## Background
We build service robots and sell them through dealers to phone shops, museums and exhibition halls. Our customers ask for a full-size humanoid guide: a robot that walks beside a visitor, greets, talks, points the way and hands over a leaflet or a phone. Dealers deliver it, charge it and service it in small workshops. We expect to sell 1,000 a year.

## Goals
- Walk untethered on level indoor floors, with forty driven axes in all, including hands with five fingers.
- Stand between 1.5 and 1.9 m tall, so that adults talk to it face to face.
- Hold 1 kg in either hand, 550 mm from the shoulder.
- Run two hours on a charge at an average draw of 340 W.
- Notice people on every side, children included, and objects on the floor ahead.
- Let shop staff change the battery without tools.

## Constraints
- Mass: at most 80 kg.
- Passes a doorway 800 mm wide with its arms hanging.
- Works at 10 to 35 °C, indoors and dry, among the public.
- 48 V supply. It charges from our existing charger, 54.6 V and 8 A.
- Dealers hang it from a hoist by a two-leg sling, whose hooks are 16 mm thick.
- Emergency stop to ISO 13850. Pressing it must not drop the robot onto the person beside it.
- Works cost: at most €30,000.
- We assemble, wire and test in our own hall and have a small machine shop. Suppliers within reach cover casting, forging, plastics, rubber, sheet metal, tube work, composites, gears, printed parts, springs, plating, painting and electronics.

**Design reasoning**

## What one leg has to carry

I budget 69 kg and a height of 1,700 mm. With 1 kg in each hand, one leg carries 71 × 9.81 = 697 N. That weight sizes the legs; the outstretched arm sizes the shoulder. The arm's mass (5 kg) and its centre of mass (280 mm out) are estimates.

| Axis | Static need, N m | Rated / peak |
|---|---|---|
| Hip roll, hip yaw | 697 × 0.090 × cos 45° = 44 each | 58 / 120 |
| Hip pitch, weight 100 mm ahead | 697 × 0.10 = 70 | 96 / 220 |
| Knee bent 40°, 125 mm off the load line | 697 × 0.125 = 87 | 96 / 270 |
| Ankle pitch, weight on the toe | 697 × 0.153 = 107 | 44 / 122 |
| Ankle roll, weight on the sole's edge | 697 × 0.049 = 34 | 13 / 36 |
| Shoulder, arm level | 5 × 9.81 × 0.28 + 9.81 × 0.63 = 20 | 24 / 54 |
| Elbow, arm twist | about 8 | 24 / 54 |
| Forearm twist | under 2 | 7.8 / 28 |
| Wrist, hand of about 0.8 kg | 0.7 + 1.0 = 1.7 | 2.5 / 6 |
| Neck | about 1 | 2.5 / 6 |

The ankle can't give both peaks at once, because the same two motors make pitch and roll.

## Where the leg's motors go

| Choice | Taken | Loses, and why |
|---|---|---|
| First two hip axes | Both slanted 45°, so they share the sideways moment | Level roll axis: at 80 kg plus payload it alone needs 804 × 0.09 = 72 N m, over the drive's rated 58. Slanted, each needs 51 |
| Knee drive | On the hip pitch axis, with a link to the knee | Drive at the knee: 2.4 kg of motor, gears and bearing 360 mm down adds 0.31 kg m² to each swing |
| Ankle | Two equal drives in the shin, with rods to the heel | One drive an axis: 61 N m peak can't hold the 107 N m at the toe |
| Leg reducers | Planetary, 24:1 to 49:1 | Strain wave: dearer at this torque and less tolerant of footfalls |
| Arm reducers | Strain wave, 100:1 | Planetary: its backlash shows at a hand 0.7 m away |

The cost limit decides the leg reducers. It also holds the 22 joint drives to five sizes with one layout: bearing, reducer, motor, rotor on a hollow hub, driver board. Ankle and arm drives share motor, bearing, cap and housing. Six bought servos move neck and wrists. Ten linear actuators and two micro servos move the digits. That makes forty.

## A knee that works through a link

Crank and lever are 42 mm long and the link 360 mm, like the thigh. The knee bends 0 to 135°. With the lever 22° forward of the straight leg, the linkage stays 22 to 23° from dead centre at both ends. There the peak puts 270 / (0.042 × sin 22°) = 17 kN into the link.

The link is 42CrMo4, 10 mm thick and 22 wide at its belly. That section buckles at π² × 210,000 × 1,833 / 360² = 29 kN; I estimate 27 kN with the slimmer necks. In tension the weakest section is the eye beside its bush, 7 × 10 mm, which sees about 245 N/mm². The 16 × 10 mm bushes see 107 N/mm² and are rated for 250. The motor gives 4.3 × 25 = 107.5 N m before losses, so 96 N m is a fair continuous rating.

## Ankle rods

The cranks and the heel lever are 83 mm long. The heel shaft sits 8° above the ankle, so 58° toes up and 42° toes down become ±50° at the lever. The peak rod force is then equal at both ends: 61 / (0.083 × cos 50°) = 1.14 kN, for which I take 1.15, on rod ends rated for 6 kN.

## Arms and hands

Shoulder centres are 410 mm apart. The thighs are wider than that at the hips, so the hanging arms lean out 10° to clear them, and the robot is about 680 mm wide at the fingertips. The palm's middle reaches 628 mm from the shoulder, the fingertip 736 mm. In each digit an actuator pulls the first phalanx and a crossed link curls the tip. In a straight finger the tip curls 1.54 times as fast as the phalanx, so the 0.9 N m at the knuckle gives 0.9 / (0.088 + 1.54 × 0.048) = 5.6 N at the fingertip.

## Pieces at a thousand robots a year

| Family | Material | Process, and what it asks |
|---|---|---|
| Drive housings, bearing caps, flanges | 7075-T6 | Turned; pilots and bolt circles on one axis |
| Limb brackets, thigh frames, shin plates | 7075-T6 | Milled from few sides; open pockets |
| Chest and foot plates | 7075-T6 | Laser-cut flat |
| Battery tray, head deck | 5052-H32 | Laser-cut; tray and deck bent |
| Knee crank, link and shaft, ankle cross, heel shaft | 42CrMo4 | Milled or turned; crank pin and shafts ground |
| Covers | PC-ABS | Moulded, mostly painted; 1.8 to 2.5 mm walls, draft, bosses along the pull |
| Visor, light guide | PC | Moulded, unpainted |
| Palms, thumb bases, finger bones | A380 | Die-cast; holes finished afterwards |
| Finger and wrist links | Stainless 304 | Laser-cut |
| Soles; fingertips | Natural rubber | Die-cut; pressed |

The front shin cover is symmetrical, so one mould serves both legs. Motors, reducers, bearings, servos, computers, sensors and battery are bought.

## Power, leads and the stop

The charger's 54.6 V fits thirteen lithium cells in series. 48 V × 14.4 Ah = 691 Wh, and 691 / 340 = 2.03 h. The pack slides in from the back onto a blind-mating plug and is held by two thumb screws.

Each arm has one supply and CAN branch and each leg two. They run from drive to drive, through hollow shafts where they can. A loop between the hips pays out for hip roll and yaw.

Brakes on 22 joints would cost mass and money, so there are none yet, and only the legs are to get them. The stop button on the back gives the robot three seconds to crouch; then a contactor opens and the drivers short the motors.

## Sensing

A laser scanner sweeps level from the neck. Three fisheye cameras in the collar and a depth camera in the head look ahead, and another depth camera looks down from the waist.

## Assembly and service

Drives are built and tested on the bench, with the lead to the next drive where there is one. Pelvis and chest frame come first, then the legs, the trunk's covers, the arms and the head. A faulty drive comes out with its board and onward lead. Two lifting eyes stand on posts on the neck deck.

## Check against the brief

| Target | Verdict |
|---|---|
| Forty axes, five-fingered hands | Met |
| Walking | To be tested; static torques suffice at hip and knee, at the ankle only as short peaks. Its 34 of 36 N m in roll isn't shown until the mass with all changes is worked out; past 73 kg it needs stronger drives |
| 1.5 to 1.9 m | Met, 1.70 m |
| 80 kg | To be checked: 69 kg by budget, without the five changes still to be made. They have 11 kg, but above 36 / (0.049 × 9.81) − 2 = 73 kg the ankle can't hold the weight on the sole's edge even at its peak, above 96 / (0.125 × 9.81) − 2 = 76 kg the bent knee passes its rated torque, and above 122 / (0.153 × 9.81) − 2 = 79 kg the ankle can't hold the weight on the toe |
| 800 mm doorway | Met, about 680 mm with the arms leaning out 10° |
| 1 kg at 550 mm | Joints meet it at 628 mm, shoulder 20 of 24 N m; grip to be tested |
| Two hours at 340 W, 48 V | 48 V met; hours missed: 2.03 h on paper, but 1.98 h if the thirteen cells average 3.6 V, and no reserve for ageing. A fourth parallel row of cells, 19.2 Ah, gives 46.8 × 19.2 / 340 = 2.6 h, in a bigger pack and tray; the converter sits 12 mm above the pack and may have to move |
| Existing charger | Met: 13 × 4.2 = 54.6 V, and the pack's socket takes 8 A |
| Battery without tools | Met, two thumb screws |
| Hoist | Met with long sling legs, which have to pass the head: 23 mm openings, eyes rated 140 kg each |
| People on every side, floor ahead | Missed behind: the scanner sweeps at about 1.46 m, over children's heads, and the cage's pillars mask part of its view. Cameras low in the back and flanks must fill both gaps, looking past the hanging arms; their fields of view set how many, and they need a USB hub, as both computers' sockets are taken. Floor ahead to be tested |
| 10 to 35 °C | To be tested; ribs cool the large motors, fans the chest |
| ISO 13850, no drop | Not met yet: shorted motors can't hold the crouch, so it can sink and tip. The leg drives need spring-applied brakes, which add mass, cost and length, though only 60 mm lies between the hip pitch drums and under 10 mm behind the ankle drives; their fit has to be worked out, then the stop tested |
| €30,000 | Not costed; planetary leg reducers, shared drive sizes and the common shin mould serve it. Bought parts, made pieces and assembly, with the five changes, have to be priced and added up before release |

Weak spots, none of which I accept as it stands:
- If power fails in mid-step, shorted motors only slow the fall. A buffer supply ahead of the contactor must carry the drives, the motion computer and the stop circuit through the crouch, and switch off with the pack if the contactor welds; its energy has to be worked out.
- The branches' peaks add up to 210 A, but the main fuse is 80 A. The motion computer has to ration fast moves. Whether 80 A is enough to walk and to catch a stumble must be worked out before release; if not, the fuse has to grow, and past 90 A the pack and its plug too, past 100 A also the contactor.
- The ankle cranks and rods and the hip cable loop are exposed and can pinch or snag. Flexible covers must enclose them all, and be tried through the full travel.
- The controller must narrow some ranges where limbs would meet.

The model that follows has none of the five changes yet: bigger pack, low cameras, leg brakes, buffer supply and flexible covers. I hold back its release for all of them: four keep people from harm, and the pack's size sets the back plate and door. Their weight has to go into the budget and the leg torques, and the draw of brake coils and cameras into the two hours.

design.py (build123d, millimetres) builds the pieces and their assembly, and ends with product, the parts list, where each made piece names the folder of its shop programs. Part 1 of 6:

FILE: design.py
"""Full-size humanoid guide robot with forty driven axes. Limbs are drawn for the left side: x outward, y to the back, z up."""

import math
from collections import defaultdict, namedtuple
from contextlib import contextmanager
from functools import cache

from build123d import *


X, Y, Z = Vector(1, 0, 0), Vector(0, 1, 0), Vector(0, 0, 1)

# ---------------------------------------------------------------- fits and fasteners
PRESS = 0.02  # a pressed shaft is so much over its hole
TIGHT = 0.04  # the same for ground steel of 12 and more in aluminium
JOURNAL = 0.01  # a shaft is so much over its bearing's bore, k5
SLIP = 0.02  # a pilot is so much under its bore, H7/g6
EASY = 0.12  # the same for the large drives' noses in their brackets
BOND = 0.04  # glue gap on the diameter
PIN_PLAY = 0.03  # a reamed seat is so much over its knurled pin's shank; the knurl bites into it
LIP = 0.3  # a seal's lip is pressed back so far by its land
LEAD = 0.5  # lead-in chamfer
WALL, MOULD_WALL = 2, 2.5  # of the small and the large moulded covers
DRAFT = 0.02  # growth of a moulded boss's diameter along it
TAB = 2  # thickness of a cover's slotted tongues
SEAM, TWIST_SEAM = 0.4, 0.6
PITCH = {2: 0.4, 2.5: 0.45, 3: 0.5, 4: 0.7, 5: 0.8, 6: 1, 8: 1.25}
CLEAR = {2: 2.4, 2.5: 2.9, 3: 3.4, 4: 4.5, 5: 5.5, 6: 6.6, 8: 9}
HEAD = {2: 3.8, 2.5: 4.5, 3: 5.5, 4: 7, 5: 8.5, 6: 10}
KEY = {2: 1.5, 2.5: 2, 3: 2.5, 4: 3, 5: 4, 6: 5}
INSERT_LENGTH = {2.5: 4, 3: 5, 4: 6}

# ---------------------------------------------------------------- skeleton
ANKLE_Z, SHIN, THIGH = 62, 370, 360
LEG_X = 144  # leg plane at the hip
HIP_SLANT = 45  # of the roll and yaw axes
HIP_X, ROLL_U, ROLL_W, YAW_U, YAW_W = 90, 150, 55, 115, -15  # output faces; u runs up and back from the pitch axis, w up and forward
SHOULDER_X, SHOULDER_Z = 205, 1345
PITCH_OUT, ROLL_OUT, TWIST_OUT = -71, -34, -142  # output faces from the shoulder's centre, along x, y and z
UPPER_ARM, ELBOW_AHEAD, ELBOW_OUT = 258, 15, -36
FOREARM, FOREARM_OUT = 270, -128
NECK_Y, NECK_Z = 15, 1510

# ---------------------------------------------------------------- pose and ranges
THIGH_LEAN, KNEE_BEND, LEG_SPLAY = 3, 11, 2
ARM_POSE = {1: dict(pitch=-2, roll=26, twist=-32, elbow=98, forearm=56, flexion=6, deviation=2, curl=6, swing=16, thumb=12),
            -1: dict(pitch=7, roll=27, twist=56, elbow=69, forearm=83, flexion=1, deviation=5, curl=5, swing=50, thumb=10)}
# The controller's limits. The hip's 185 degrees lie mostly forward, since the yaw drive stands behind the thigh
# It narrows them where other links would meet: the knee passes 125 only with the toes drawn up, as in a squat, and the ankle rolls less at full pitch
RANGE = {"neck yaw": (-60, 60), "neck pitch": (-25, 25), "shoulder pitch": (-170, 170), "shoulder roll": (-10, 120), "arm twist": (-170, 170),
         "elbow": (0, 120), "forearm twist": (-170, 170), "wrist flexion": (-60, 60), "wrist deviation": (-30, 30), "curl": (0, 90),
         "thumb swing": (0, 90), "hip roll": (-37, 40), "hip yaw": (-75, 75), "hip pitch": (-65, 120), "knee": (0, 135),
         "ankle pitch": (-42, 58), "ankle roll": (-20, 20)}

# ---------------------------------------------------------------- joint drives
Motor = namedtuple("Motor", "od stack length gap_d bore rim slots poles wire rated peak rpm")
Stage = namedtuple("Stage", "ring sun front back")  # planetary stage: pitch diameters and depths
Wave = namedtuple("Wave", "od width pcd cup pitch_d boss boss_pcd boss_screw boss_bore")  # strain wave set, to the catalogue sizes 17 and 14
Port = namedtuple("Port", "width height socket plug entry back pitch hole")  # bus connector: section, lengths, set-back on the board, power pins


class Drive:
    """One size of joint drive. Its axis is z and its output face z = 0; depths count back from there."""

    def __init__(self, **sizes):
        vars(self).update(sizes)
        self.bearing_back = BEARING_FRONT + self.bearing[2]
        self.case_front = self.bearing_back - 1.5  # the outer ring pilots cap and case
        self.coil_front = self.case_back + self.coil_gap
        self.stack_front = self.coil_front + (self.motor.length - self.motor.stack) / 2
        self.stack_back = self.stack_front + self.motor.stack
        self.floor = self.coil_front + self.motor.length + 1
        self.back = self.floor + self.wall
        self.land = self.floor + 2 * ROTOR_BEARING_WIDTH + 1  # takes the board's heat
        self.board_front = self.land + SPACER
        self.skirt = self.board_front - self.back - REAR_PILOT
        self.hub_bore = self.tube + (1 if self.tube > 3 else 0.5)
        self.end = self.board_front + BOARD + CAP_ROOM + CAP_WALL
        self.mount_start = 180 / self.count if self.count == 8 else 0
        self.case_angles = (0, 90, 180, 270) if self.count == 8 else (30, 150, 210, 330)


BEARING_FRONT, REAR_PILOT, SPIGOT, CUP_FRONT = 3, 2, 2, 14
RIBS, RIB_PITCH, RIB_GROOVE, RIB_DEPTH = 7, 3, 1.5, 0.8  # cooling ribs round the large motor housings
BOARD, CAP_ROOM, CAP_WALL, CAP_TAPER = 1.6, 4.4, 1.5, 0.4
TUBE_WALL, WAVE_SHAFT, CUP_BOSS, MOTOR_PILOT = 0.5, 12, 3, 4
ROTOR_BEARING_WIDTH, MAGNET_WIDTH, DOWEL, SPACER = 5, 2.7, 3, 3
CODE_RING, CODE_BORE, CODE_THICK, CODE_GAP = 24, 14, 1, 1.3  # the output's encoder ring; both rings run so far from the board, 0.4 from their sensors
CODE_HUB, CODE_HUB_LENGTH, CODE_HUB_SEAT, CODE_SCREW = 16, 5, 3.4, 2.3
SUN_FLANGE, SUN_PCD, SUN_SEAT, WAVE_BOSS, WAVE_PCD = 3, 22.5, 6, 23, 17.5  # how the reducers' inputs are screwed to the rotor hubs
BOARD_ANGLES, LEAD_ANGLES, PORT_ANGLE, OUTLET_ANGLE, PAD_ANGLES = (90, 210, 330), (162, 150, 138), -30, 20, (102, 150, 198)  # on the board: screws, motor leads, plug, lead to the next drive, gap pad
XT30, XT60 = Port(13.6, 5.2, 13, 18, 6, 5, 5, 1.9), Port(20, 8.2, 17, 24, 8, 7, 7.2, 2.8)  # each with two signal ways beside the power pair
CLIP, CABLE_HOLE, BUSH_HOLE = 6, 16, 12  # height of a cable in its clip; holes that pass a plug, and that take a cable bush
SMALL = dict(shaft=12, race=21, cap=56, board_pcd=44, board_hole=9, lead_r=23, code=24, port=XT30, wall=4, count=6, screw=3, case_screw=3, ring=7, family="Small")
LARGE = dict(shaft=17, race=26, cap=70, board_pcd=58, board_hole=11, lead_r=29, code=30, port=XT60, wall=3, count=8, case_screw=4, ring=9, family="Large", pilot=72, face=11)
MOTOR_60 = Motor(60, 10, 19, 43, 33, 1.8, 18, 20, 1.6, 0.5, 1.4, 4000)
LEG = Drive(name="Leg", od=134, body=122, nose=106, pcd=124, screw=5, bearing=(70, 100, 13), out_pcd=52, out_screw=6, spigot=30, tube=10, case_back=25, coil_gap=2,
            motor=Motor(115, 25, 38, 87, 74, 2.8, 24, 28, 2.6, 4.3, 12, 2400), stages=(Stage(82, 20.5, 19, 29), Stage(64, 16, 34, 43)), wave=None, ratio=25, rated=96, peak=270, **LARGE)
HIP = Drive(name="Hip", od=104, body=90, nose=86, pcd=95, screw=4, bearing=(50, 80, 13), out_pcd=37, out_screw=5, spigot=22, tube=8, case_back=26, coil_gap=4.5,
            motor=Motor(85, 26, 37, 63, 51, 2.2, 18, 20, 2.6, 2.7, 7.6, 2000), stages=(Stage(70, 14, 19, 28), Stage(39, 13, 34, 43)), wave=None, ratio=24, rated=58, peak=120, **LARGE)
ANKLE = Drive(name="Ankle", od=76, body=76, nose=60, pilot=60, face=9, pcd=68, bearing=(30, 55, 10), out_pcd=22, out_screw=4, spigot=14, tube=3, case_back=25, coil_gap=7,
              motor=MOTOR_60, stages=(Stage(51, 8.5, 15, 22), Stage(51, 8.5, 25, 30)), wave=None, ratio=49, rated=22, peak=61, **SMALL)
ARM = Drive(name="Arm", od=76, body=76, nose=60, pilot=60, face=9, pcd=68, bearing=(30, 55, 10), out_pcd=22, out_screw=4, spigot=14, tube=8, case_back=38.5, coil_gap=7,
            motor=MOTOR_60, stages=None, wave=Wave(60, 6.5, 54, 21.4, 43.2, 27.5, 19, 5, 10), ratio=-100, rated=24, peak=54, **SMALL)
FORE = Drive(name="Forearm", od=70, body=70, nose=48, pilot=57, face=7, pcd=63, bearing=(25, 41, 8), out_pcd=18, out_screw=3, spigot=12, tube=8, case_back=35.5, coil_gap=6.5,
             motor=Motor(50, 8, 16, 35, 26, 1.6, 18, 20, 1.4, 0.25, 0.7, 4500), stages=None, wave=Wave(50, 6, 44, 18.5, 35.6, 24, 17, 4, 11), ratio=-100, rated=7.8, peak=28, **SMALL)
SERVO_D, SERVO_LENGTH, SERVO_PCD, SERVO_OUT, SERVO_OUT_PCD, SERVO_SPIGOT = 36, 39, 28, 22, 15, 8  # neck and wrist actuators

# ---------------------------------------------------------------- trunk frame
FRAME_Y, FRAME_PLATE = 40, 4  # inner faces of the chest plates
MOUNT_X = SHOULDER_X + PITCH_OUT - ARM.face  # inner face of a shoulder mount
DECK_Z, DECK = 1386, 8
EYE_X, EYE_Y, EYE_POST, EYE_SEAT, EYE_THREAD = 97, 12, 42, 16, 13
EYE_FLANGE, EYE_FOOT, EYE_PCD, EYE_PILOT = 40, 5, 30, 10
BLOCK_HALF = 32
BLOCK_BOLTS = [(x, u) for x in (-20, 20) for u in (120, 175)]
BLOCK_DOWELS = [(0, 120), (0, 175)]
TAIL_BOLTS = [(x, z) for x in (-20, 20) for z in (1028, 1046)]
MOUNT_BOLTS = (1302, 1354)
DECK_BOLTS = (-80, -30, 30, 80)
ARMPIT_SCREWS = [(8, 1258), (8, 1280)]
BATTERY, BATTERY_Z, TRAY, BATTERY_POST, BATTERY_EAR = (144, 128, 112), 1100, 1.5, 60, 3
BATTERY_SCREWS = [(-84, 1156), (84, 1156)]
TRAY_SCREWS = [(x, z) for x in (-84, 84) for z in (1125, 1190)] + BATTERY_SCREWS
CHEST_POSTS = [(x * s, z) for s in (-1, 1) for x, z in ((78, 1088), (108, 1262))]
BACK_POSTS = [(x * s, z) for s in (-1, 1) for x, z in ((94, 1106), (104, 1290))]
WAIST_POSTS = [(-38.5, 990), (38.5, 990)]
WAIST_REAR_POSTS = [(-40, 1046), (40, 1046)]
WAIST_SEAM_Y, WAIST_TIES = 42, [(-116.5, 1032), (116.5, 1032)]  # a screw each side closes the halves to a ring
POWER_BOARD, POWER_Z, POWER_HOLES, POWER_STANDOFF = (120, 128), 1162, (110, 118), 10
POWER_LEADS, POWER_LEAD_HOLE = [(-42, -57), (42, -57)], 4.5
FUSE_STUDS, FUSE_STUD_HOLE = (-10, -40), 5.3  # y of the M5 studs of a thigh's fuse, MIDI to ISO 8820-5
THIGH_OUTLET, COIL_OUTLET = 22, 6  # x on the board's lower edge
HIP_OUTLET, ARM_OUTLET, NECK_OUTLET, CAN_OUTLET = -30, 2, 28, 45  # y on its sides
INNER_OUTLETS = dict(resistor=(-24, 38), stop=(0, 38), battery=(24, 38))  # on its back, in the front plate's window
MAIN_WAYS, MAIN_HOLE = [(-61, 1071), (61, 1071)], 20  # the battery's leads pass the front plate here
Unit = namedtuple("Unit", "size holes at")  # a bought box: width, height, depth; spacing of its four M3 holes; x and z of its middle
MOTION_PC = Unit((116, 104, 38), (95, 84), (0, 1288))
TALK_PC = Unit((112, 72, 32), (100, 58), (0, 1274))
CONVERTER = Unit((90, 100, 22), (72, 88), (0, 1274))
CONTACTOR = Unit((40, 30, 44), (30, 20), (-26, 1076))
FUSE_BOX = Unit((40, 30, 24), (30, 20), (26, 1076))
RESISTOR = Unit((50, 30, 16), (40, 22), (0, 1290))
BATTERY_PLUG = Unit((56, 22, 20.5), (46, 12), (40, 1128))
LIGHT_BAR = Unit((100, 16, 4), None, (0, 1286))
MIC_BAR = Unit((118, 11, 4), None, (0, 1006))
HAND_BOARD, HAND_CONVERTER = Unit((26, 23, 9), None, (10.5, -54)), Unit((25.4, 25.4, 10.2), None, (0, 62))  # y and z in the palm; x and z on the wrist fork
USB_SHELL, USB_BODY = (8.3, 2.5, 6.5), (12, 6.5, 18)  # a USB-C plug
MOTION_USB = [((-58, y, 14), -X) for y in (2, 18, 34)] + [((58, 18, 14), X)] + [((x, 52, 10), Y) for x in (-34, 16, 34)]  # sockets, on their units
TALK_USB, REAR_USB = [((x, -36, 12), -Y) for x in (24, 8, -8, -24)], [((0, 0, 0), -Z)]
FAN, FAN_HOLES, FAN_Z, FAN_X = 50, 40, 1205, 104
STOP_AT, CHEST_CLIP, THIGH_CLIP = (0, 1340), (84, -FRAME_Y - FRAME_PLATE, 1214), (25, 0, -209)

# ---------------------------------------------------------------- legs
THIGH_IN, THIGH_OUT = 16, 14  # output faces of the hip pitch and knee drives, each side of the leg plane
LINK_GAP, LINK, LINK_NECK, LINK_BELLY, LINK_EYE = 6, 10, 10, 22, 12.5  # the link buckles at 27 kN
LEVER, LEVER_ANGLE, LEVER_HALF = 42, 22, 12  # knee crank and lever, forward of the straight leg; 270 N m put 17 kN into the link at the ends of the range
KNEE_PIN, PIN_ROOT, KNEE_BUSH, LINK_PLAY, HUB_PLATE = 16, 0.5, 18, 0.2, THIGH_OUT - LINK_GAP
CLIP_GROOVE, CLIP_WIDTH = 15.2, 1.1  # for a circlip DIN 471 16 x 1
DRUM, DRUM_ROOM, DRUM_PCD = 78, 66, 144
KNEE_HALF, KNEE_FORK, KNEE_SHAFT, KNEE_WAY = 23.5, 32, 17, -10
KNEE_RACE, KNEE_BEARING = 40, 16  # bearings 4203
THIGH_WAY = (20, -112)  # the knee drive's lead and plug pass the outer frame here
THIGH_BOLTS = [(DRUM_PCD / 2 * math.cos(math.radians(a)), DRUM_PCD / 2 * math.sin(math.radians(a))) for a in (-45, 0, 45, 90, 135, 180)] + [(41, -150), (27, -220), (12, -288)]
THIGH_DOWELS = [(49, -110), (19, -262)]
THIGH_POSTS = [(-48, -135), (54, -135), (-35, -388), (35, -388)]
THIGH_WELLS = [(-12, 39, -185), (12, 39, -185)]  # the rear cover is screwed to the frame here
THIGH_RESTS = [(-20, -38.2, -290), (20, -38.2, -290)]  # the front cover leans on it here
SHIN_PLATE, SHIN_DRIVES, SHIN_SPACERS, SHIN_WAY = 7, (-237, -133), (-185, -305), (25, -185)
HEAD_BOLTS, HEAD_DOWELS = [(y, z) for y in (-12, 12) for z in (-64, -82)], (-62, -81)  # the dowels carry the knee's moment
ANKLE_OUT = KNEE_HALF + ANKLE.face
CRANK, CRANK_THICK, HEEL_RISE = 83, 8, 8  # the heel shaft lies one crank length behind the ankle, so many degrees above it
BALL, BALL_WIDTH, BALL_NECK, ROD_EYE, ROD_END, ROD_GAP, ROD_D = 14, 16, 8.5, 20, 34, 21, 10
ROD_X = ANKLE_OUT - BALL_WIDTH / 2
ANKLE_PIN, BUSH, CROSS_Y, YOKE_EAR, HEEL_SHAFT = 10, 12, 18, 10, 12
SOLE, FOOT_PLATE = 10, 6
FOOT_TOP = SOLE + FOOT_PLATE - ANKLE_Z
YOKE_BOLTS = [(0, -42), (-6, 0), (6, 0), (0, 44), (0, 82)]
SHOE_SCREWS = [(-24, -85), (24, -85), (-19, 94), (19, 94)]
SOLE_EDGE = [(24, -153, 34), (52, -108, 110), (49, 10, 400), (42, 109, 36)]
SOLE_HOLES = [(0, -42, 10), (0, 0, 23), (0, 44, 10), (0, 82, 10), *[(x, y, 8) for x, y in SHOE_SCREWS]]  # x, y and diameter, for the screw heads

# ---------------------------------------------------------------- wrist and hand
FORK_Y, FORK_WALL, FLEX_Z, WRIST_LEVER, WRIST_PIN = 26.5, 5, 104, 18.5, 4
WRIST_OUT, WRIST_LINK_Y, ADAPTER, PALM_Z, WRIST_PCD = 23, 21.2, 4, -31, 30
WRIST_DISC, WRIST_CHEEK, WRIST_SINK = 15, 5, 3
FINGERS = ("index", "middle", "ring", "little")
FINGER_Y, FINGER_WIDTH, KNUCKLE = (-28.5, -9.5, 9.5, 28.5), 16, (2, -120)
PHALANX, THUMB_PHALANX, TIP, SHORT_TIP, THUMB_TIP, ROOT_R, TIP_START = 40, 26, 48, 36, 27, 9, 9.5
PULL, FINGER_CRANK, COUPLER, SLIT, TONGUE = 6.5, 10, 6, 2.6, 8  # offset of the actuator's pivot, radii of its rod's pin and the coupler's pins
PUSHER, PUSHER_Z, PUSHER_SIDE = (21, 13, 39), 12.5, 5.5  # finger actuator: its size, its distance from the knuckle, and from its screw to its palm side
THUMB_AT, THUMB_SLANT, THUMB_KNUCKLE, THUMB_WIDTH = (-7, -26, -56), 38, (-59, -39), 21
THUMB_EDGE = [(-12.5, 22, 5), (-40, 22, 25), (-68.5, -16, 50), (-70.5, -47, 8.5), (-53, -51, 8.5), (-34, -25, 25), (-15.5, -17, 5)]
TANG, PIVOT_HOLE = 19, 3.1  # a tip bone's length from its joint; the holes that turn on the 3 mm pins
THUMB_HORN, THUMB_SERVO, THUMB_SCREWS = 3.5, (12, 23, 17), [(0, 9), (10, 9)]
HAND_SCREWS, PALM_PARTING, PALM_BACK, HAND_WALL = [(29, -57), (-9, -59)], -8, 7, 1.8  # the screws hold the white back from the palm's side
PALM_BUSH = (14, 6)  # hole and length of the leads' bush
HAND_BACK_RIM = PALM_PARTING + SEAM
PALM_HOLLOWS = [(-12, -4, 25, -68.5, -39.5), (-15, -4, 25, -42, -37.5), (-5, -10, 0, -52, -43), (2, -29, 10, -53, -37.5), (1.5, -33, 33, -73, -63),
                (-7.5, -7.2, 2, -47, -37.8), (-10, 20, 32, -52, -41), (-12, 20, 34, -72, -62.5)]  # floor, y and z from and to
HAND_BACK_EDGE = [(30, -36), (PALM_BACK, -37), (PALM_BACK, -92), (PALM_PARTING, -108), (PALM_PARTING, -140), (30, -140)]

# ---------------------------------------------------------------- neck and head
NECK_OUT, HEAD_DECK_Z, HEAD_DECK, FACE_Y, FACE_HALF, FACE_TOP, HEAD_WAY = 20, 35, 3, -82, 40, 139, -29.5
HEAD_LUGS = [(48, -38), (48, -5)]
CROWN_LUGS, BROW_LUGS, CROWN_POST = [(-16, 51), (16, 51)], [(-33, 133), (33, 133)], 178
CARRIER_SCREWS = [(x, y) for x in (-12, 8) for y in (-12, 12)]
COLLAR_LUGS, SHROUD_LUGS = [(-47, NECK_Y), (47, NECK_Y)], [(0, -26), (0, 26)]
DEPTH_CAMERA = Unit((90, 22, 20), (45, 10), (0, 113))
DISPLAY = Unit((76, 50, 12), (62, 38), (0, 72))
SPEAKER = Unit((76, 34, 22), (66, 16), (0, -58))  # speaks down through the open chin
SCANNER, SCANNER_HIGH, SCANNER_FOOT, NECK_BASE, HEAD_HOLE = 37, 38, 3, 5, 20
LENSES = [((0, -80, 1394), 0), ((-52, -71, 1396), -28), ((52, -71, 1396), 28)]
LENS_SEAT = 4.5

# ---------------------------------------------------------------- skins
# A row: z, x from and to, y from and to, fullness in front and behind (2 is an ellipse), y of the widest line, rise of the section along y.
TRUNK_ROWS = [(1015, -116, 116, -81, 118, 3.8, 3, 42), (1060, -117, 117, -83, 120, 3.8, 3, 42), (1110, -121, 121, -86, 123, 3.8, 3, 42), (1170, -130, 130, -92, 125, 3.7, 3, 42),
              (1230, -139, 139, -104, 125, 3.6, 3, 42), (1275, -143, 143, -113, 124, 3.4, 3, 27), (1320, -145, 145, -108, 120, 3.1, 2.8, 12), (1360, -146, 146, -93, 110, 2.9, 2.6, 12),
              (1385, -145, 145, -78, 99, 2.7, 2.5, 12), (1402, -136, 136, -63, 89, 2.5, 2.4, 12), (1418, -115, 115, -47, 78, 2.4, 2.3, 12), (1434, -82, 82, -26, 58, 2.3, 2.3, 12)]
TRUNK_PARTING = [(42, 950), (42, 1240), (12, 1310), (12, 1500)]
WAIST_Z, WAIST_RISE = 1045, 0.26
WAIST_ROWS = [(874, -90, 90, -28, 100, 2.6, 2.3, 42), (896, -114, 114, -56, 110, 2.7, 2.3, 42), (928, -139, 139, -75, 116, 2.85, 2.3, 42), (960, -152, 152, -82, 118, 3.1, 2.2, 42),
              (988, -149, 149, -82, 118, 3.1, 2.2, 42), (1020, -131, 131, -81, 118, 3.15, 2.4, 42), (1050, -117.5, 117.5, -82.5, 119, 3.7, 2.95, 42), (1082, -118.5, 118.5, -84, 121.5, 3.8, 3, 42)]
WAIST_RIM = [(-150, 766, 0), (94, 1021, 40), (200, 1036, 0)]  # square to the hips' roll axes
COLLAR_ROWS = [(1378, -88, 88, -80, 101, 3, 2.6, 12, 0), (1420, -86, 86, -79, 86, 3, 2.5, 12, 0.14)]
COLLAR_TOP = (1436, -53, 53, -38, 68, 2, 2, 15, 0)
COLLAR_EDGE = [(-90, 1450, 0), (-80, 1412, 30), (-64, 1381, 22), (64, 1381, 22), (80, 1412, 30), (90, 1450, 0)]
LIGHT_LINE = [(0, 1291, 5), (30, 1289, 4.6), (55, 1281, 4), (80, 1272, 3.4), (102, 1274, 2.8), (122, 1278, 2)]  # x, z, half height
ARMHOLE, VENTS, VENT_PITCH, VENT_Z = 49, 8, 7, 1178
VENT_LINE = [(-26, 0), (1, -2), (28, 4)]
DOOR = (154, 122)
HEAD_ROWS = [(-36, -44, 44, -114, 0, 2.7, 2.3, -50), (-20, -56, 56, -119, 30, 2.6, 2.3, -40), (11, -68, 68, -126, 60, 2.4, 2.3, -30), (48, -77, 77, -132, 79, 2.3, 2.3, -24),
             (85, -80, 80, -135, 85, 2.3, 2.3, -23), (190, -80, 80, -135, 85, 2.3, 2.3, -23)]
HEAD_RIM = [(-140, -37, 0), (-45, -25, 150), (8, -8, 60), (36, 13, 30), (110, 28, 0)]
FACE_EDGE = [(-190, -30, 0), (-104, -24.5, 8), (-89, 12, 90), (-88, 80, 200), (-80, 142, 45), (-30, 163, 60), (58, 150, 42), (62, 60, 90), (30, -5, 0)]
EAR_SEAM = [(10, -45, 0), (-82, 20, 70), (-83, 80, 200), (-75.5, 138.5, 41), (-29.5, 158, 55), (53, 145.5, 38), (57, 60, 85), (25, -5, 0)]  # runs inside the white edge and down to the jaw
HEAD_SEAM = -23  # visor and crown meet on top of the head
SHROUD_ROWS = [(4, -50, 50, -50, 50, 2, 2, 0), (16, -45, 45, -46, 47, 2.2, 2.2, 0), (45, -43, 43, -45, 46, 2.4, 2.4, 0), (86, -43, 43, -45, 50, 2.4, 2.4, 0)]
BARREL = [(-33, 45), (2, 49), (38.5, 46)]  # y and radius of the shoulder cap's crown
BRIDGE_END, BRIDGE_SLOPE, BARREL_START = -58, 4.5, 8  # its bridge rises toward the trunk; underneath it begins at this x
FORK_LIPS = (-51.5, -39)  # the upper arm's fork is so deep on its inner and its outer side
UPPER_ARM_ROWS = [(TWIST_OUT + TWIST_SEAM, -47, 47, -47, 47, 2, 2, 0), (-100, -47, 48, -51, 52, 2.15, 2.15, 0), (-55, -49, 51.5, -57, 60, 2.55, 2.7, 0), (-15, -52, 51.5, -59, 65, 2.8, 3.4, 0),
                  (50, -52.5, 50.5, -59, 65, 2.8, 3.5, 0)]
ELBOW_R = 43.5
ELBOW_ROWS = [(-UPPER_ARM - ELBOW_R, -68, 60, -58.5, 28.5, 3.6, 3.4), (-246, -63, 60, -57, 30.5, 3.6, 3.4), (-235, -54, 60, -52, 33, 3.5, 3.3), (-225, -46, 59, -43.5, 35, 3.4, 3.2),
              (-218, -43, 58, -34, 36.5, 3.4, 3.1), (-211, -42.5, 57, -31, 38, 3.4, 3), (-200, -43, 55, -38, 40, 3, 2.8), (-187, -44, 52.5, -48, 42.5, 2.6, 2.5), (-168, -45.5, 49.5, -48, 45, 2.25, 2.2),
              (TWIST_OUT, -47, 47, -47, 47, 2, 2)]  # the forearm folds into the hollow over the barrel
ELBOW_POSTS = [(8, -166), (8, -198)]
FOREARM_SEAM = -105
CUFF_ROWS = [(FOREARM_SEAM, -40, 40, -25, 55, 2, 2), (-85, -43, 40.5, -26, 55.5, 2.3, 2.1), (-62, -50.5, 41, -28, 56, 2.9, 2.4), (-42, -56, 41.5, -31, 55, 3.3, 2.6), (-18, -59, 41.5, -41, 48.5, 3.4, 2.7),
             (ELBOW_R + 1, -59, 41.5, -44.5, 44.5, 3.4, 2.7)]
CUFF_LIPS = (-41, -20)  # the cuff reaches so far round the elbow's barrel, in front and behind
FOREARM_ROWS = [(16.5, -31.5, 31.5, -34.5, 34.5, 2.4, 2.4), (60, -35, 35, -36.5, 36.5, 2.3, 2.3), (115, -38.5, 38.5, -38.5, 38.5, 2.12, 2.12), (FOREARM + FOREARM_SEAM - TWIST_SEAM, -40, 40, -40, 40, 2, 2)]
FOREARM_SCREWS, FOREARM_FLOOR = (48, 74), 1.5
FOREARM_RIB, FOREARM_RIB_HIGH = [(0, 140, 14), (0, 42, 10)], 1.2  # a long raised panel on the thumb's side
PALM_ROWS = [(-127.5, -14, 14.5, -41.5, 41.5, 7), (-100, -16, 16, -41.5, 41.5, 9), (-65, -17.5, 18, -40, 40, 13), (-45, -19, 19, -37, 35.5, 16), (PALM_Z, -19, 19, -31, 29, 17)]  # z, x and y from and to, radius of the back's edges
THIGH_ROWS = [(-408, -50, 50, -48, 48, 3, 3, 0), (-335, -51, 51, -53, 49, 3, 3, 0), (-300, -54, 54, -57, 52, 2.9, 2.9, 0), (-195, -66, 68, -69, 66, 2.8, 2.8, 0), (-100, -76, 92, -79, 78, 2.7, 2.7, 0),
              (-40, -78, 112, -82, 82, 2.6, 2.6, 0), (83, -78, 113, -83, 83, 2.6, 2.6, 0)]
HIP_EDGE = [(-120, 120, 0), (-120, -101, 0), (-22, -98, 55), (17, -45, 90), (22, 120, 0)]
HIP_LEAN = 0.06  # the hip's edge leans so much toward the seam, for the mould's shut-off
KNEE_ARCH = [(26, -60, 0), (26, -4, 14), (15, 38, 11)]  # the shin's peak stands in it
KNEE_HOLLOW = [(90, -22, 0), (40, -8, 10), (24, 14, 20), (22, 66, 60), (40, 125, 60), (52, 164, 8), (90, 167, 0)]  # where the calf folds into the thigh
SHIN_ROWS = [(-337, -38, 38, -38, 34, 3, 3.6, 0), (-300, -42, 42, -43, 40, 3.2, 4.4, 0), (-245, -48.5, 48.5, -48, 42, 3.4, 5, 0), (-175, -50, 50, -51, 42, 3.2, 5, 0),
             (-100, -52, 52, -54, 44, 3, 5, 0), (-45, -53, 53, -56, 44, 2.8, 5, 0), (-10, -52, 52, -58, 44, 2.6, 5, 0), (10, -51, 51, -55.5, 44, 2.6, 5, 0), (36, -50, 50, -46, 44, 2.6, 5, 0)]
SHIN_EDGE = [(-110, 90, 0), (-110, 12, 0), (-42, -22, 40), (0, -53, 0), (30, -73, 20), (37, -106, 6), (110, -112, 0), (110, 90, 0)]
KNEE_PEAK = [(56, -44, 0), (22, -6, 22), (10, 32, 7)]
SHIN_VENTS = [(-6, 8, -303, -274, 3.5), (9, 14, -233, -222, 2.4)]  # in the outer side: y from and to, z from and to, radius
SHOE_ROWS = [(SOLE - ANKLE_Z, -50, 50, -152, 108, 2.4, 3.4, -55), (-39, -49, 49, -147, 106, 2.3, 3.4, -45), (-26, -46, 46, -128, 104, 2.1, 3.3, -20), (-13, -43, 43, -96, 102, 2, 3.2, 5), (2, -38, 38, -58, 99, 2, 3, 25)]
SHOE_EDGE = [(-78, 20, 0), (-78, -2, 0), (-40, -23, 20), (6, -21, 14), (24, -7, 7), (44, -25, 14), (80, -21, 30), (104, 0, 0), (104, 20, 0)]


# ================================================================ features
SIDE, FRONT, TOP = Plane.YZ, Plane.XZ, Plane.XY  # sketches in (y, z), (x, z) and (x, y)
CUT, KEEP = Mode.SUBTRACT, Mode.INTERSECT
Bore = namedtuple("Bore", "kind d at into depth sink", defaults=[0])


def polar(radius, angle):
    return radius * math.cos(math.radians(angle)), radius * math.sin(math.radians(angle))


def circle_of(pcd, count, start=0, z=0):
    """Points of a bolt circle; count may be a list of angles."""
    return [(*polar(pcd / 2, a), z) for a in ([start + 360 * k / count for k in range(count)] if isinstance(count, int) else count)]


def corners(width, height):
    return [(a * width / 2, b * height / 2) for a in (-1, 1) for b in (-1, 1)]


def facing(point, way, across=None):
    """A place at point whose z is way."""
    return Plane(point, x_dir=across or (Y if abs(Vector(way).X) > 0.99 else X if abs(Vector(way).X) < 1e-9 else None), z_dir=way).location


def spot(place, point):
    return (place * Pos(Vector(point))).position


def heading(place, way):
    return spot(place, way) - place.position


def disc(u, v, radius):
    return Face(Wire.make_circle(radius, Plane((u, v, 0))))


def outline(*points):
    """A polygon of corners (u, v) or (u, v, radius of the corner)."""
    tips, runs = [Vector(p[0], p[1]) for p in points], []
    for k, p in enumerate(points):
        here, radius = tips[k], p[2] if len(p) > 2 else 0
        a, b = (tips[k - 1] - here).normalized(), (tips[(k + 1) % len(tips)] - here).normalized()
        half = math.acos(max(-1, min(1, a.dot(b)))) / 2
        runs.append((here + a * (radius / math.tan(half)), here + (a + b).normalized() * (radius / math.sin(half) - radius), here + b * (radius / math.tan(half))) if radius else (here,))
    return closed(runs)


def wrap(*wheels):
    """The outline of a belt laid anticlockwise round circles (u, v, radius); it passes a negative radius on the other side."""
    normals = []
    for (u, v, r), (p, q, s) in zip(wheels, wheels[1:] + wheels[:1]):
        normals.append(math.degrees(math.atan2(q - v, p - u) - math.acos((r - s) / math.hypot(p - u, q - v))))
    runs = []
    for k, (u, v, r) in enumerate(wheels):
        sweep = (normals[k] - normals[k - 1]) % 360 - (360 if r < 0 else 0)
        runs.append([Vector(u, v) + Vector(*polar(r, normals[k - 1] + sweep * t)) for t in ((0, 0.5, 1) if r else (0,))])
    return closed(runs)


def closed(runs):
    edges = []
    for run, following in zip(runs, runs[1:] + runs[:1]):
        edges += [Edge.make_three_point_arc(*run)] if len(run) == 3 else []
        edges += [Edge.make_line(run[-1], following[0])] if (run[-1] - following[0]).length > 1e-6 else []
    return Face(Wire(edges))


def oblong(u0, u1, v0, v1, radius=0):
    return outline((u0, v0, radius), (u1, v0, radius), (u1, v1, radius), (u0, v1, radius))


def both_sides(*half):
    """An outline that is symmetric about u = 0, from its right half."""
    return outline(*half, *[(-p[0], *p[1:]) for p in reversed(half)])


def prism(view, start, stop, sketch):
    """A sketch drawn out between two values of x (SIDE), y (FRONT) or z (TOP)."""
    way = X if view is SIDE else Y if view is FRONT else Z
    return Solid.extrude(sketch.moved(Pos(way * start) * view.location), way * (stop - start))


def pad(view, start, stop, *sketches, mode=Mode.ADD):
    """Extrudes sketches in the part that is being built."""
    way = X if view is SIDE else Y if view is FRONT else Z
    extrude([s.moved(Pos(way * min(start, stop)) * view.location) for s in sketches], amount=abs(stop - start), dir=way, mode=mode)


def peg(point, way, d, length, end_d=None):
    plane = Plane(Vector(point), z_dir=way)
    return Solid.make_cone(d / 2, end_d / 2, length, plane) if end_d else Solid.make_cylinder(d / 2, length, plane)


def turn(*points, mode=Mode.ADD):
    """Revolves corners (diameter, z) or (diameter, z, chamfer) about z in the part that is being built, and gives the profile."""
    tips, profile = [Vector(p[0] / 2, p[1]) for p in points], []
    for k, p in enumerate(points):
        profile += [tips[k] + (tips[j % len(tips)] - tips[k]).normalized() * p[2] for j in (k - 1, k + 1)] if len(p) > 2 else [tips[k]]
    profile = [(p.X, p.Y) for k, p in enumerate(profile) if (p - profile[k - 1]).length > 1e-6]
    revolve(outline(*profile).moved(FRONT.location), Axis.Z, mode=mode)
    return profile


def tapped(m, points, into, depth, through=False):
    return [Bore("tap through" if through else "tap", m, Vector(p), into, depth) for p in points]


def clear(m, points, into, depth, sink=0):
    """Clearance holes, with a counterbore of depth sink for a cap screw."""
    return [Bore("clear", m, Vector(p), into, depth, sink) for p in points]


def drilled(d, points, into, depth):
    return [Bore("drill", d, Vector(p), into, depth) for p in points]


def reamed(d, points, into, depth, through=True):
    return [Bore("ream through" if through else "ream", d, Vector(p), into, depth) for p in points]


def seat(d, point, into, depth, through=True):
    """An H7 bore with a lead-in."""
    return [Bore("seat through" if through else "seat", d, Vector(point), into, depth)]


def moved_holes(place, holes):
    return [h._replace(at=spot(place, h.at), into=heading(place, h.into)) for h in holes]


def hole_steps(hole):
    """Diameters and depths of a hole, from its mouth."""
    kind, d, _, into, depth, sink = hole
    if kind == "tap":
        return [(d, 0), (d, depth), (d - PITCH[d], depth), (d - PITCH[d], depth + 2 * PITCH[d])]
    if kind == "clear":
        return ([(HEAD[d] + 0.5, 0), (HEAD[d] + 0.5, sink)] if sink else []) + [(CLEAR[d], sink), (CLEAR[d], depth)]
    if kind == "ream":
        pilot, slanted = round(d - 0.2, 1), max(map(abs, into)) < 0.99
        return [(d, 0), (d, depth), (pilot, depth), (pilot, depth + 0.6)] + [(0.1, depth + 0.6 + 0.3 * pilot)] * slanted
    return [(d + 2 * LEAD, 0), (d, LEAD), (d, depth)] if kind.startswith("seat") else [(d, 0), (d, depth)]


def finished(builder, *holes, profile=None):
    """Cuts the holes. The piece keeps its blank, its hole table and its turned profile for the programs."""
    blank, holes = builder.part, [h for group in holes for h in group]
    if holes:
        sections = [outline((0, 0), *[(d / 2, z) for d, z in hole_steps(h)], (0, hole_steps(h)[-1][1])).moved(FRONT.location) for h in holes]
        add([Solid.revolve(s, 360, Axis.Z).moved(facing(h.at, h.into)) for s, h in zip(sections, holes)], mode=CUT)
    piece = builder.part
    piece.shop = lambda: (blank, holes, profile)
    return piece


def other_hand(piece):
    """The right limb's piece, from the left limb's."""
    def shop():
        blank, holes, profile = piece.shop()
        return mirror(blank, Plane.YZ), [h._replace(at=Vector(-h.at.X, h.at.Y, h.at.Z), into=Vector(-h.into.X, h.into.Y, h.into.Z)) for h in holes], profile

    twin = mirror(piece, Plane.YZ)
    twin.shop = shop
    return twin


# ================================================================ lofted skins
def section(z, x0, x1, y0, y1, front, back, mid, rise, draft=0):
    """Four curves round a row. With draft, both halves lean in from the widest line."""
    x, edges = (x0 + x1) / 2, []
    for side, y, fullness, way in ((x1, y1, back, 1), (x0, y1, back, -1), (x0, y0, front, 1), (x1, y0, front, -1)):
        k = (8 * 2 ** (-1 / fullness) - 4) / 3
        lean = math.copysign(math.tan(math.radians(draft)) * k * abs(y - mid), side - x)
        poles = [(side, mid), (side - lean, mid + k * (y - mid)), (x + k * (side - x), y), (x, y)][::way]
        edges.append(Edge.make_bezier(*[(u, v, z + rise * v) for u, v in poles]))
    return Wire(edges)


def even(rows, count):
    """Rows at even steps, on curves that pass through the given ones and never overshoot them."""
    steps = [math.hypot(b[0] - a[0], max(abs(v - u) for u, v in zip(a[1:5], b[1:5]))) for a, b in zip(rows, rows[1:])]
    rates = [[(v - u) / h for u, v in zip(a, b)] for a, b, h in zip(rows, rows[1:], steps)]
    slopes = [rates[0], *([2 * p * q / (p + q) if p * q > 0 else 0 for p, q in zip(a, b)] for a, b in zip(rates, rates[1:])), rates[-1]]
    out = []
    for i in range(count):
        s, k = i * sum(steps) / (count - 1), 0
        while k < len(steps) - 1 and s > steps[k]:
            s, k = s - steps[k], k + 1
        t, h = s / steps[k], steps[k]
        out.append([(1 + 2 * t) * (1 - t) ** 2 * a + t * (1 - t) ** 2 * h * p + t * t * (3 - 2 * t) * b + t * t * (t - 1) * h * q for a, b, p, q in zip(rows[k], rows[k + 1], slopes[k], slopes[k + 1])])
    return out


def rounded(row, depth, power_x, power_y, lean=0):
    """Rows that close an end over depth, from its tip; a power of 2 gives a circle in that view. lean: the tip rises so much along y, for draft."""
    z, x0, x1, y0, y1, front, back, mid, rise = row
    x, out = (x0 + x1) / 2, []
    for angle in (7, 14, 22, 31, 40, 50, 60, 70, 80, 90):
        h = math.cos(math.radians(angle))
        tilt = lean * h ** 8
        fx, fy = ((1 - h ** p) ** (1 / p) for p in (power_x, power_y))
        out.append((z + depth * (1 - h) - tilt * mid, x + (x0 - x) * fx, x + (x1 - x) * fx, mid + (y0 - mid) * fy, mid + (y1 - mid) * fy, front + (2.3 - front) * h * h, back + (2.3 - back) * h * h, mid, rise + tilt))
    return out


def inset(rows, wall):
    """The rows of the room inside a wall."""
    out = []
    for k, row in enumerate(rows):
        a, b, new = rows[max(k - 1, 0)], rows[min(k + 1, len(rows) - 1)], list(row)
        for i in range(1, 5):
            j = i if i > 2 else 7
            across, up = b[i] - a[i], b[0] + b[8] * b[j] - a[0] - a[8] * a[j]
            new[i] += wall * math.hypot(across, up) / abs(up - row[8] * (b[j] - a[j])) * (1 if i % 2 else -1)
        out.append(new)
    return out


def skin(rows, wall=0, start=None, end=None, draft=0, pitch=18):
    """A smooth solid along z through rows. start, end: (depth, power in x, power in y) rounds that end. With wall: the room inside, which runs past an open end."""
    rows = [(*r[:7], r[7] if len(r) > 7 else (r[3] + r[4]) / 2, r[8] if len(r) > 8 else 0) for r in rows]
    count = min(max(round((rows[-1][0] - rows[0][0]) / pitch), 7) + 7 * bool(start) + 7 * bool(end), 36)
    rows = inset(rows, wall) if wall else rows
    for way, how in ((1, start), (-1, end)):
        first, *rest = rows[::way]
        first = (first[0] + way * (wall if how else -0.2 * bool(wall)), *first[1:])
        rows = ((rounded(first, way * (how[0] - wall), *how[1:]) if how else [first]) + rest)[::way]
    return Solid.make_loft([section(*row, draft) for row in even(rows, count)])


def cross_skin(rows, wall=0, **ends):
    """A skin that parts at x = 0. A row's fullness is that of its inner and its outer side, and an end's powers are those in y and x."""
    return Rot(0, 0, -90) * skin([(z, -y1, -y0, x0, x1, inner, outer, 0) for z, x0, x1, y0, y1, inner, outer in rows], wall, draft=1, **ends)


def carve(solid, *cutters):
    """A lofted solid less its cutters, as a list of solids from the largest down."""
    with BuildPart() as part:
        add(solid)
        for cutter in cutters:
            add(cutter, mode=CUT, clean=False)
    return sorted(part.solids(), key=lambda s: -s.bounding_box(optimal=False).diagonal)


def well(point, way, m=3, floor=3, length=90, taper=0):
    """The sunk hole in a boss that stands on point: a screw goes in against way."""
    top = Vector(point) + way * floor
    return peg(point, way, CLEAR[m], floor, taper and CLEAR[m] + taper * floor).fuse(peg(top, way, HEAD[m] + 0.7, length, taper and HEAD[m] + 0.7 + taper * length))


# ================================================================ moulded shells
# The way that the cavity leaves; the outer body; the room in it; the space beyond the parting; holes that the core forms; holes that the cavity forms; edges that the cavity forms
Moulding = namedtuple("Moulding", "way outer room beyond openings wells rims", defaults=[(), (), ()])


# Gates that lie in a seam: a point in the parting face, and the way from there to the rim
GATES = {"waist": ((0, WAIST_SEAM_Y, WAIST_Z + 4), X), "neck": ((0, 0, 64.5), X), "head": ((20, HEAD_SEAM, FACE_TOP), Z), "thigh": ((0, 0, -THIGH / 2), X),
         "shin front": ((0, 0, -170), -X), "shin rear": ((0, 0, -195), -X), "upper arm": ((0, 0, -110), X), "elbow": ((0, 0, -170), Y), "cuff": ((0, 0, -64), Y)}
GATE_RELIEF = (0.25, 15)  # depth and length


def gate_of(name, side):
    """The two halves of a cover are fed from opposite sides."""
    (x, y, z), out = GATES[name]
    return Vector(x * side, y, z), out if out.Z else out * side


def seam(name, way, both=False):
    """The space beyond a half's seam, and a relief for the other half's gate; both: on either side, as for a left and a right mate"""
    (start, out), (depth, length) = gate_of(name, -sum(way)), GATE_RELIEF
    return behind(way, start.Y).fuse(prism(TOP, -200 * both, 200, oblong(-1, depth, -length / 2, length / 2)).moved(facing(start, out, way)))


def moulded(shell):
    return carve(shell.outer, shell.beyond, shell.room, *shell.rims, *[holes for holes in (shell.openings, shell.wells) if holes])[0]


def behind(way, at=0):
    """The space beyond a flat parting, which crosses the axis of way at a value of x, y or z."""
    return prism(SIDE if way.X else FRONT if way.Y else TOP, at, at - 300 * sum(way), oblong(-300, 300, -600, 1800))


def insert_boss(foot, way, m=3, length=88):
    """A moulded tube from the wall to foot, for an insert"""
    d, hole = 1.5 * m + 3, m + 1 + DRAFT * INSERT_LENGTH[m] / 3
    return peg(foot, way, d, length, d + DRAFT * length).cut(peg(foot, way, hole, length, hole - DRAFT * length))


def screw_boss(foot, way, m=3, length=95):
    """The boss round a screw's well"""
    return peg(foot, way, HEAD[m] + 4, length, HEAD[m] + 4 + DRAFT * length)


def rib(foot, way, toward, start, stop, length=90, crest=1.2):
    """A drafted rib that stands along way. Its crest runs from start to stop, counted from foot"""
    root = (crest + DRAFT * length) / 2
    return prism(TOP, start, stop, both_sides((crest / 2, 0), (root, length))).moved(facing(foot, toward, way.cross(toward)))


def tab(point, way, side, length=45):
    """A slotted tongue that runs along way to the wall. It lies on one side of point, where an M3 screw clamps it"""
    slot, root = CLEAR[3] / 2, 5 + DRAFT * length
    edge = [(slot, slot, slot), (slot, -4), (5, -4, 1), (root, length)]
    wedge = outline(*[(y, (3 - y) * DRAFT / 2) for y in (-5, length)], *[(y, TAB + y * DRAFT / 2) for y in (length, -5)])
    return prism(TOP, -1, TAB + 1, both_sides(*edge)).intersect(prism(SIDE, -9, 9, wedge)).solids()[0].moved(facing(point, side, way.cross(side)))


# ================================================================ standard parts
def make_cap_screw(m, length):
    with BuildPart() as screw:
        turn((0, -length), (m, -length, 0.12 * m), (m, 0), (HEAD[m], 0), (HEAD[m], m, 0.1 * m), (0, m))
        pad(TOP, 0.45 * m, m, hexagon(KEY[m]), mode=CUT)
    return screw.part


def hexagon(across_flats):
    return outline(*[polar(across_flats / math.sqrt(3), 60 * k) for k in range(6)])


def make_dowel(d, length):
    with BuildPart() as pin:
        turn((0, 0), (d, 0, 0.1 * d), (d, length, 0.1 * d), (0, length))
    return pin.part


def make_knurled_pin(d, length):
    """The knurl on its last 2 mm bites 0.1 a side into a reamed hole; it is drawn at the hole's size"""
    with BuildPart() as pin:
        turn((0, 0), (d, 0, 0.1 * d), (d, length - 2), (d + PIN_PLAY, length - 2), (d + PIN_PLAY, length), (0, length))
    return pin.part


def make_ring(bore, outside, length, start=0):
    """Washers, spacers, inserts, magnets and plain bushes."""
    with BuildPart() as ring:
        turn((bore, start), (outside, start), (outside, start + length), (bore, start + length))
    return ring.part


def make_nut(m, across_flats, height):
    with BuildPart() as nut:
        pad(TOP, 0, height, hexagon(across_flats))
        Hole(m / 2)
    return nut.part


def make_bearing_ring(bore, outside, width, inner, track=0.4):
    """One ring of a rolling bearing; the row of balls or rollers is a ridge on the inner ring"""
    d, mid, h = bore + track * (outside - bore), width / 2, min(width / 4, (outside - bore) / 8)
    with BuildPart() as ring:
        if inner:
            turn((bore, 0, 0.3), (d - 0.6, 0), (d - 0.6, mid - h), (d, mid - h), (d + 2 * h, mid), (d, mid + h), (d - 0.6, mid + h), (d - 0.6, width), (bore, width, 0.3))
        else:
            turn((d + 0.1, 0), (outside, 0, 0.3), (outside, width, 0.3), (d + 0.1, width), (d + 0.1, mid + h), (d + 0.1 + 2 * h, mid), (d + 0.1, mid - h))
    return ring.part


def make_grommet(hole, panel):
    """Its flange lies on z = 0, and its bead springs out under the panel."""
    with BuildPart() as grommet:
        turn((hole - 2.4, 1.2, 0.6), (hole + 3, 1.2, 0.6), (hole + 3, 0), (hole, 0), (hole, -panel), (hole + 1, -panel), (hole - 0.4, -panel - 0.7), (hole - 2.4, -panel - 0.7, 0.4))
    return grommet.part


def make_cable_bush(hole, length):
    """Rubber, with a flared bore and a rib that is squeezed in its hole. The slit by which it goes over its cable is left out"""
    bore = min(hole / 2, 8.5)
    with BuildPart() as bush:
        turn((bore, 0), (hole, 0, 0.4), (hole, 1), (hole + 0.5, 1.7), (hole, 2.4), (hole, length), (hole - 3, length), (bore, length / 3))
    return bush.part


def make_flanged_bush(bore, outside, length, flange):
    """The flange lies under z = 0."""
    with BuildPart() as bush:
        turn((bore + 0.04, -1), (flange, -1), (flange, 0), (outside, 0), (outside, length - 1, 0.3), (bore + 0.04, length - 1))
    return bush.part


# ================================================================ joint drives
def make_bearing_cap(s):
    race, nose = s.bearing[1], s.nose - (EASY if s.family == "Large" else SLIP)
    with BuildPart() as cap:
        profile = turn((race - 4, -0.5, 0.3), (nose, -0.5, LEAD), (nose, -s.face), (s.od, -s.face, 0.3), (s.od, -s.case_front, 0.3),
                       (race - PRESS, -s.case_front, LEAD), (race - PRESS, -BEARING_FRONT), (race - 4, -BEARING_FRONT))
        return finished(cap, clear(s.screw, circle_of(s.pcd, s.count, s.mount_start, -s.case_front), Z, s.case_front - s.face), profile=profile)


def make_thrust_ring(s):
    """The limb clamps the bearing's inner ring through it, and the seal runs on it. The shim foils that set the clamp of both rings are left out"""
    bore = s.bearing[0] + JOURNAL + SLIP
    with BuildPart() as ring:
        return finished(ring, profile=turn((bore, 0, 0.3), (s.bearing[0] + 5, 0, 0.3), (s.bearing[0] + 5, -BEARING_FRONT, 0.3), (bore, -BEARING_FRONT, 0.3)))


def make_lip_seal(s):
    land, outside = s.bearing[0] + 5, s.bearing[1] - 4
    with BuildPart() as seal:
        turn((land + 2, -0.8), (outside, -0.8), (outside, -2.8), (outside - 2, -2.8), (outside - 2, -1.6), (land + 3, -1.6), (land - 2 * LIP, -2.6), (land - 2 * LIP, -1.9))
    return seal.part


def output_threads(s):
    return tapped(s.out_screw, circle_of(s.out_pcd, 6), -Z, 2 * s.out_screw + 1.5)


def output_dowel(s):
    return reamed(DOWEL, [(0, s.out_pcd / 2, 0)], -Z, 3, through=False)


def mount_threads(s):
    return tapped(s.screw, circle_of(s.pcd, s.count, s.mount_start, -s.case_front), -Z, 8 if s.wave else s.case_back - s.case_front, through=not s.wave)


def case_screw(s):
    """Length of the screws that hold the gear case to the motor housing, and the depth of their heads' seat."""
    length = 25 if s.wave else 12
    return length, s.case_back + 6 - length


def case_holes(s):
    return clear(s.case_screw, circle_of(s.pcd, s.case_angles, z=-s.case_front), -Z, s.case_back - s.case_front, case_screw(s)[1] - s.case_front)


def make_gear_case(s):
    w, race = s.wave, s.bearing[1]
    shelf, room = CUP_FRONT + w.cup, round(w.pitch_d + 2.5)
    with BuildPart() as case:
        profile = turn((race, -s.case_front, 0.3), (s.od, -s.case_front, 0.3), (s.od, -s.case_back, 0.3), (w.od + SLIP, -s.case_back, LEAD), (w.od + SLIP, -shelf),
                       (room, -shelf), (room, -s.bearing_back), (race, -s.bearing_back))
        return finished(case, mount_threads(s), case_holes(s), tapped(3, circle_of(w.pcd, 6, 0, -shelf), Z, 7), profile=profile)

def make_output_flange(s):
    """The cup's six screws hold 75 N m (size 17) and 40 N m (size 14) by friction on a greasy face."""
    journal, w, bore = s.bearing[0], s.wave, s.tube + BOND
    with BuildPart() as flange:
        profile = turn((bore, SPIGOT, 0.3), (s.spigot - SLIP, SPIGOT, LEAD), (s.spigot - SLIP, 0), (journal + JOURNAL, 0, LEAD), (journal + JOURNAL, -s.bearing_back), (journal + 4, -s.bearing_back),
                       (journal + 4, -CUP_FRONT), (w.boss_bore - SLIP, -CUP_FRONT), (w.boss_bore - SLIP, -CUP_FRONT - 2, 0.3), (bore, -CUP_FRONT - 2, 0.3))
        return finished(flange, output_threads(s), output_dowel(s), tapped(w.boss_screw, circle_of(w.boss_pcd, 6, 30, -CUP_FRONT), Z, 7.5), profile=profile)


def board_place(s):
    """The driver board lies face out, with its plug toward -y."""
    return Pos(0, 0, -s.board_front) * Rot(0, 0, 90 + PORT_ANGLE) * Rot(0, 180, 0)


def port_place(s):
    """The bus socket on the board: it lies beside the encoder ring and opens along x."""
    return Rot(0, 0, PORT_ANGLE) * Pos(-s.port.back, -(CODE_RING + s.port.width) / 2 - 0.6, BOARD)


def rib_grooves(s):
    """Front edges of the grooves between the cooling ribs."""
    return [7 - s.back + k * RIB_PITCH for k in range(RIBS) if s.family == "Large"]


def make_motor_housing(s):
    """One bore takes the stator and the reducer's pilot."""
    bore, room, rim, land = s.motor.od + SLIP, s.motor.od - 2, s.back + REAR_PILOT, s.cap - 2 * CAP_WALL - 0.6
    flanged, wall = s.body < s.od, s.land - s.floor
    outside = [(s.od, -s.case_back - 11, LEAD), (s.body, -s.case_back - 11), (s.body, -s.back, 3)] if flanged else [(s.od, -s.back, LEAD)]
    board = tapped(2.5, circle_of(s.board_pcd, BOARD_ANGLES, z=-SPACER), -Z, 7.5) + drilled(round(s.motor.wire + 0.4, 1), circle_of(2 * s.lead_r, LEAD_ANGLES, z=-SPACER), -Z, wall)
    with BuildPart() as housing:
        profile = turn((bore, -s.case_back, 0.3), (s.od, -s.case_back, 0.3), *outside, (s.pilot - SLIP, -s.back), (s.pilot - SLIP, -rim, 0.3), (land, -rim),
                       (land, -s.land, LEAD), (s.race - 2, -s.land), (s.race - 2, 1 - s.land), (s.race + SLIP, 1 - s.land), (s.race + SLIP, -s.floor, 0.3),
                       (room, -s.floor), (room, -s.stack_back), (bore, -s.stack_back))
        for z in rib_grooves(s):
            turn((s.body, z), (s.body - 2 * RIB_DEPTH, z), (s.body - 2 * RIB_DEPTH, z - RIB_GROOVE), (s.body, z - RIB_GROOVE), mode=CUT)
        return finished(housing, tapped(s.case_screw, circle_of(s.pcd, s.case_angles, z=-s.case_back), -Z, 7.2),
                        [] if flanged else tapped(s.screw, circle_of(s.pcd, s.count, 0, -s.back), Z, 7), moved_holes(board_place(s), board), profile=profile)


def input_threads(s):
    """Where the wave generator or the sun is screwed to the rotor hub."""
    return tapped(2.5, circle_of(WAVE_PCD, 3, 90, 2 - s.stack_front), -Z, 5.5) if s.wave else tapped(3, circle_of(SUN_PCD, 4, z=SUN_SEAT - s.stack_back), -Z, 6)


def make_rotor_hub(s):
    spool, front, back, end = s.motor.bore - BOND, s.stack_front - 2, s.stack_back + 2, s.floor + 2 * ROTOR_BEARING_WIDTH + MAGNET_WIDTH
    bore = max(s.hub_bore, 6)
    if s.wave:
        tip = CUP_FRONT + s.wave.cup
        nose = [(bore, -tip, 0.3), (WAVE_SHAFT - SLIP, -tip, LEAD), (WAVE_SHAFT - SLIP, -front)]
    else:
        sun, mouth = s.stages[1].sun + SLIP, s.stack_back - SUN_SEAT
        nose = [(bore, -s.stack_back), (sun, -s.stack_back), (sun, -mouth, LEAD), (s.motor.bore - 4, -mouth), (s.motor.bore - 4, -front)]
    with BuildPart() as hub:
        profile = turn(*nose, (spool, -front, LEAD), (spool, -back), (s.motor.bore + 2, -back), (s.motor.bore + 2, -back - 1), (s.shaft + 2.5, -back - 1),
                       (s.shaft + 2.5, -s.floor), (s.shaft + JOURNAL, -s.floor), (s.shaft + JOURNAL, -end, 0.3), (bore, -end, 0.3))
        return finished(hub, input_threads(s), profile=profile)


def code_depth(s):
    """Of the face of the output's encoder ring."""
    return s.board_front + BOARD + CODE_GAP


def make_guide_tube(s):
    """Turns with the output, shields the cable from the rotor and carries the output's encoder ring. In the ankle drives, which pass no cable, it is a solid shaft."""
    with BuildPart() as tube:
        pad(TOP, -code_depth(s) - CODE_HUB_SEAT, SPIGOT, disc(0, 0, s.tube / 2))
        if s is not ANKLE:
            Hole(s.tube / 2 - TUBE_WALL)
    return tube.part


def mouth_of(s):
    return s.tube - 3 * TUBE_WALL
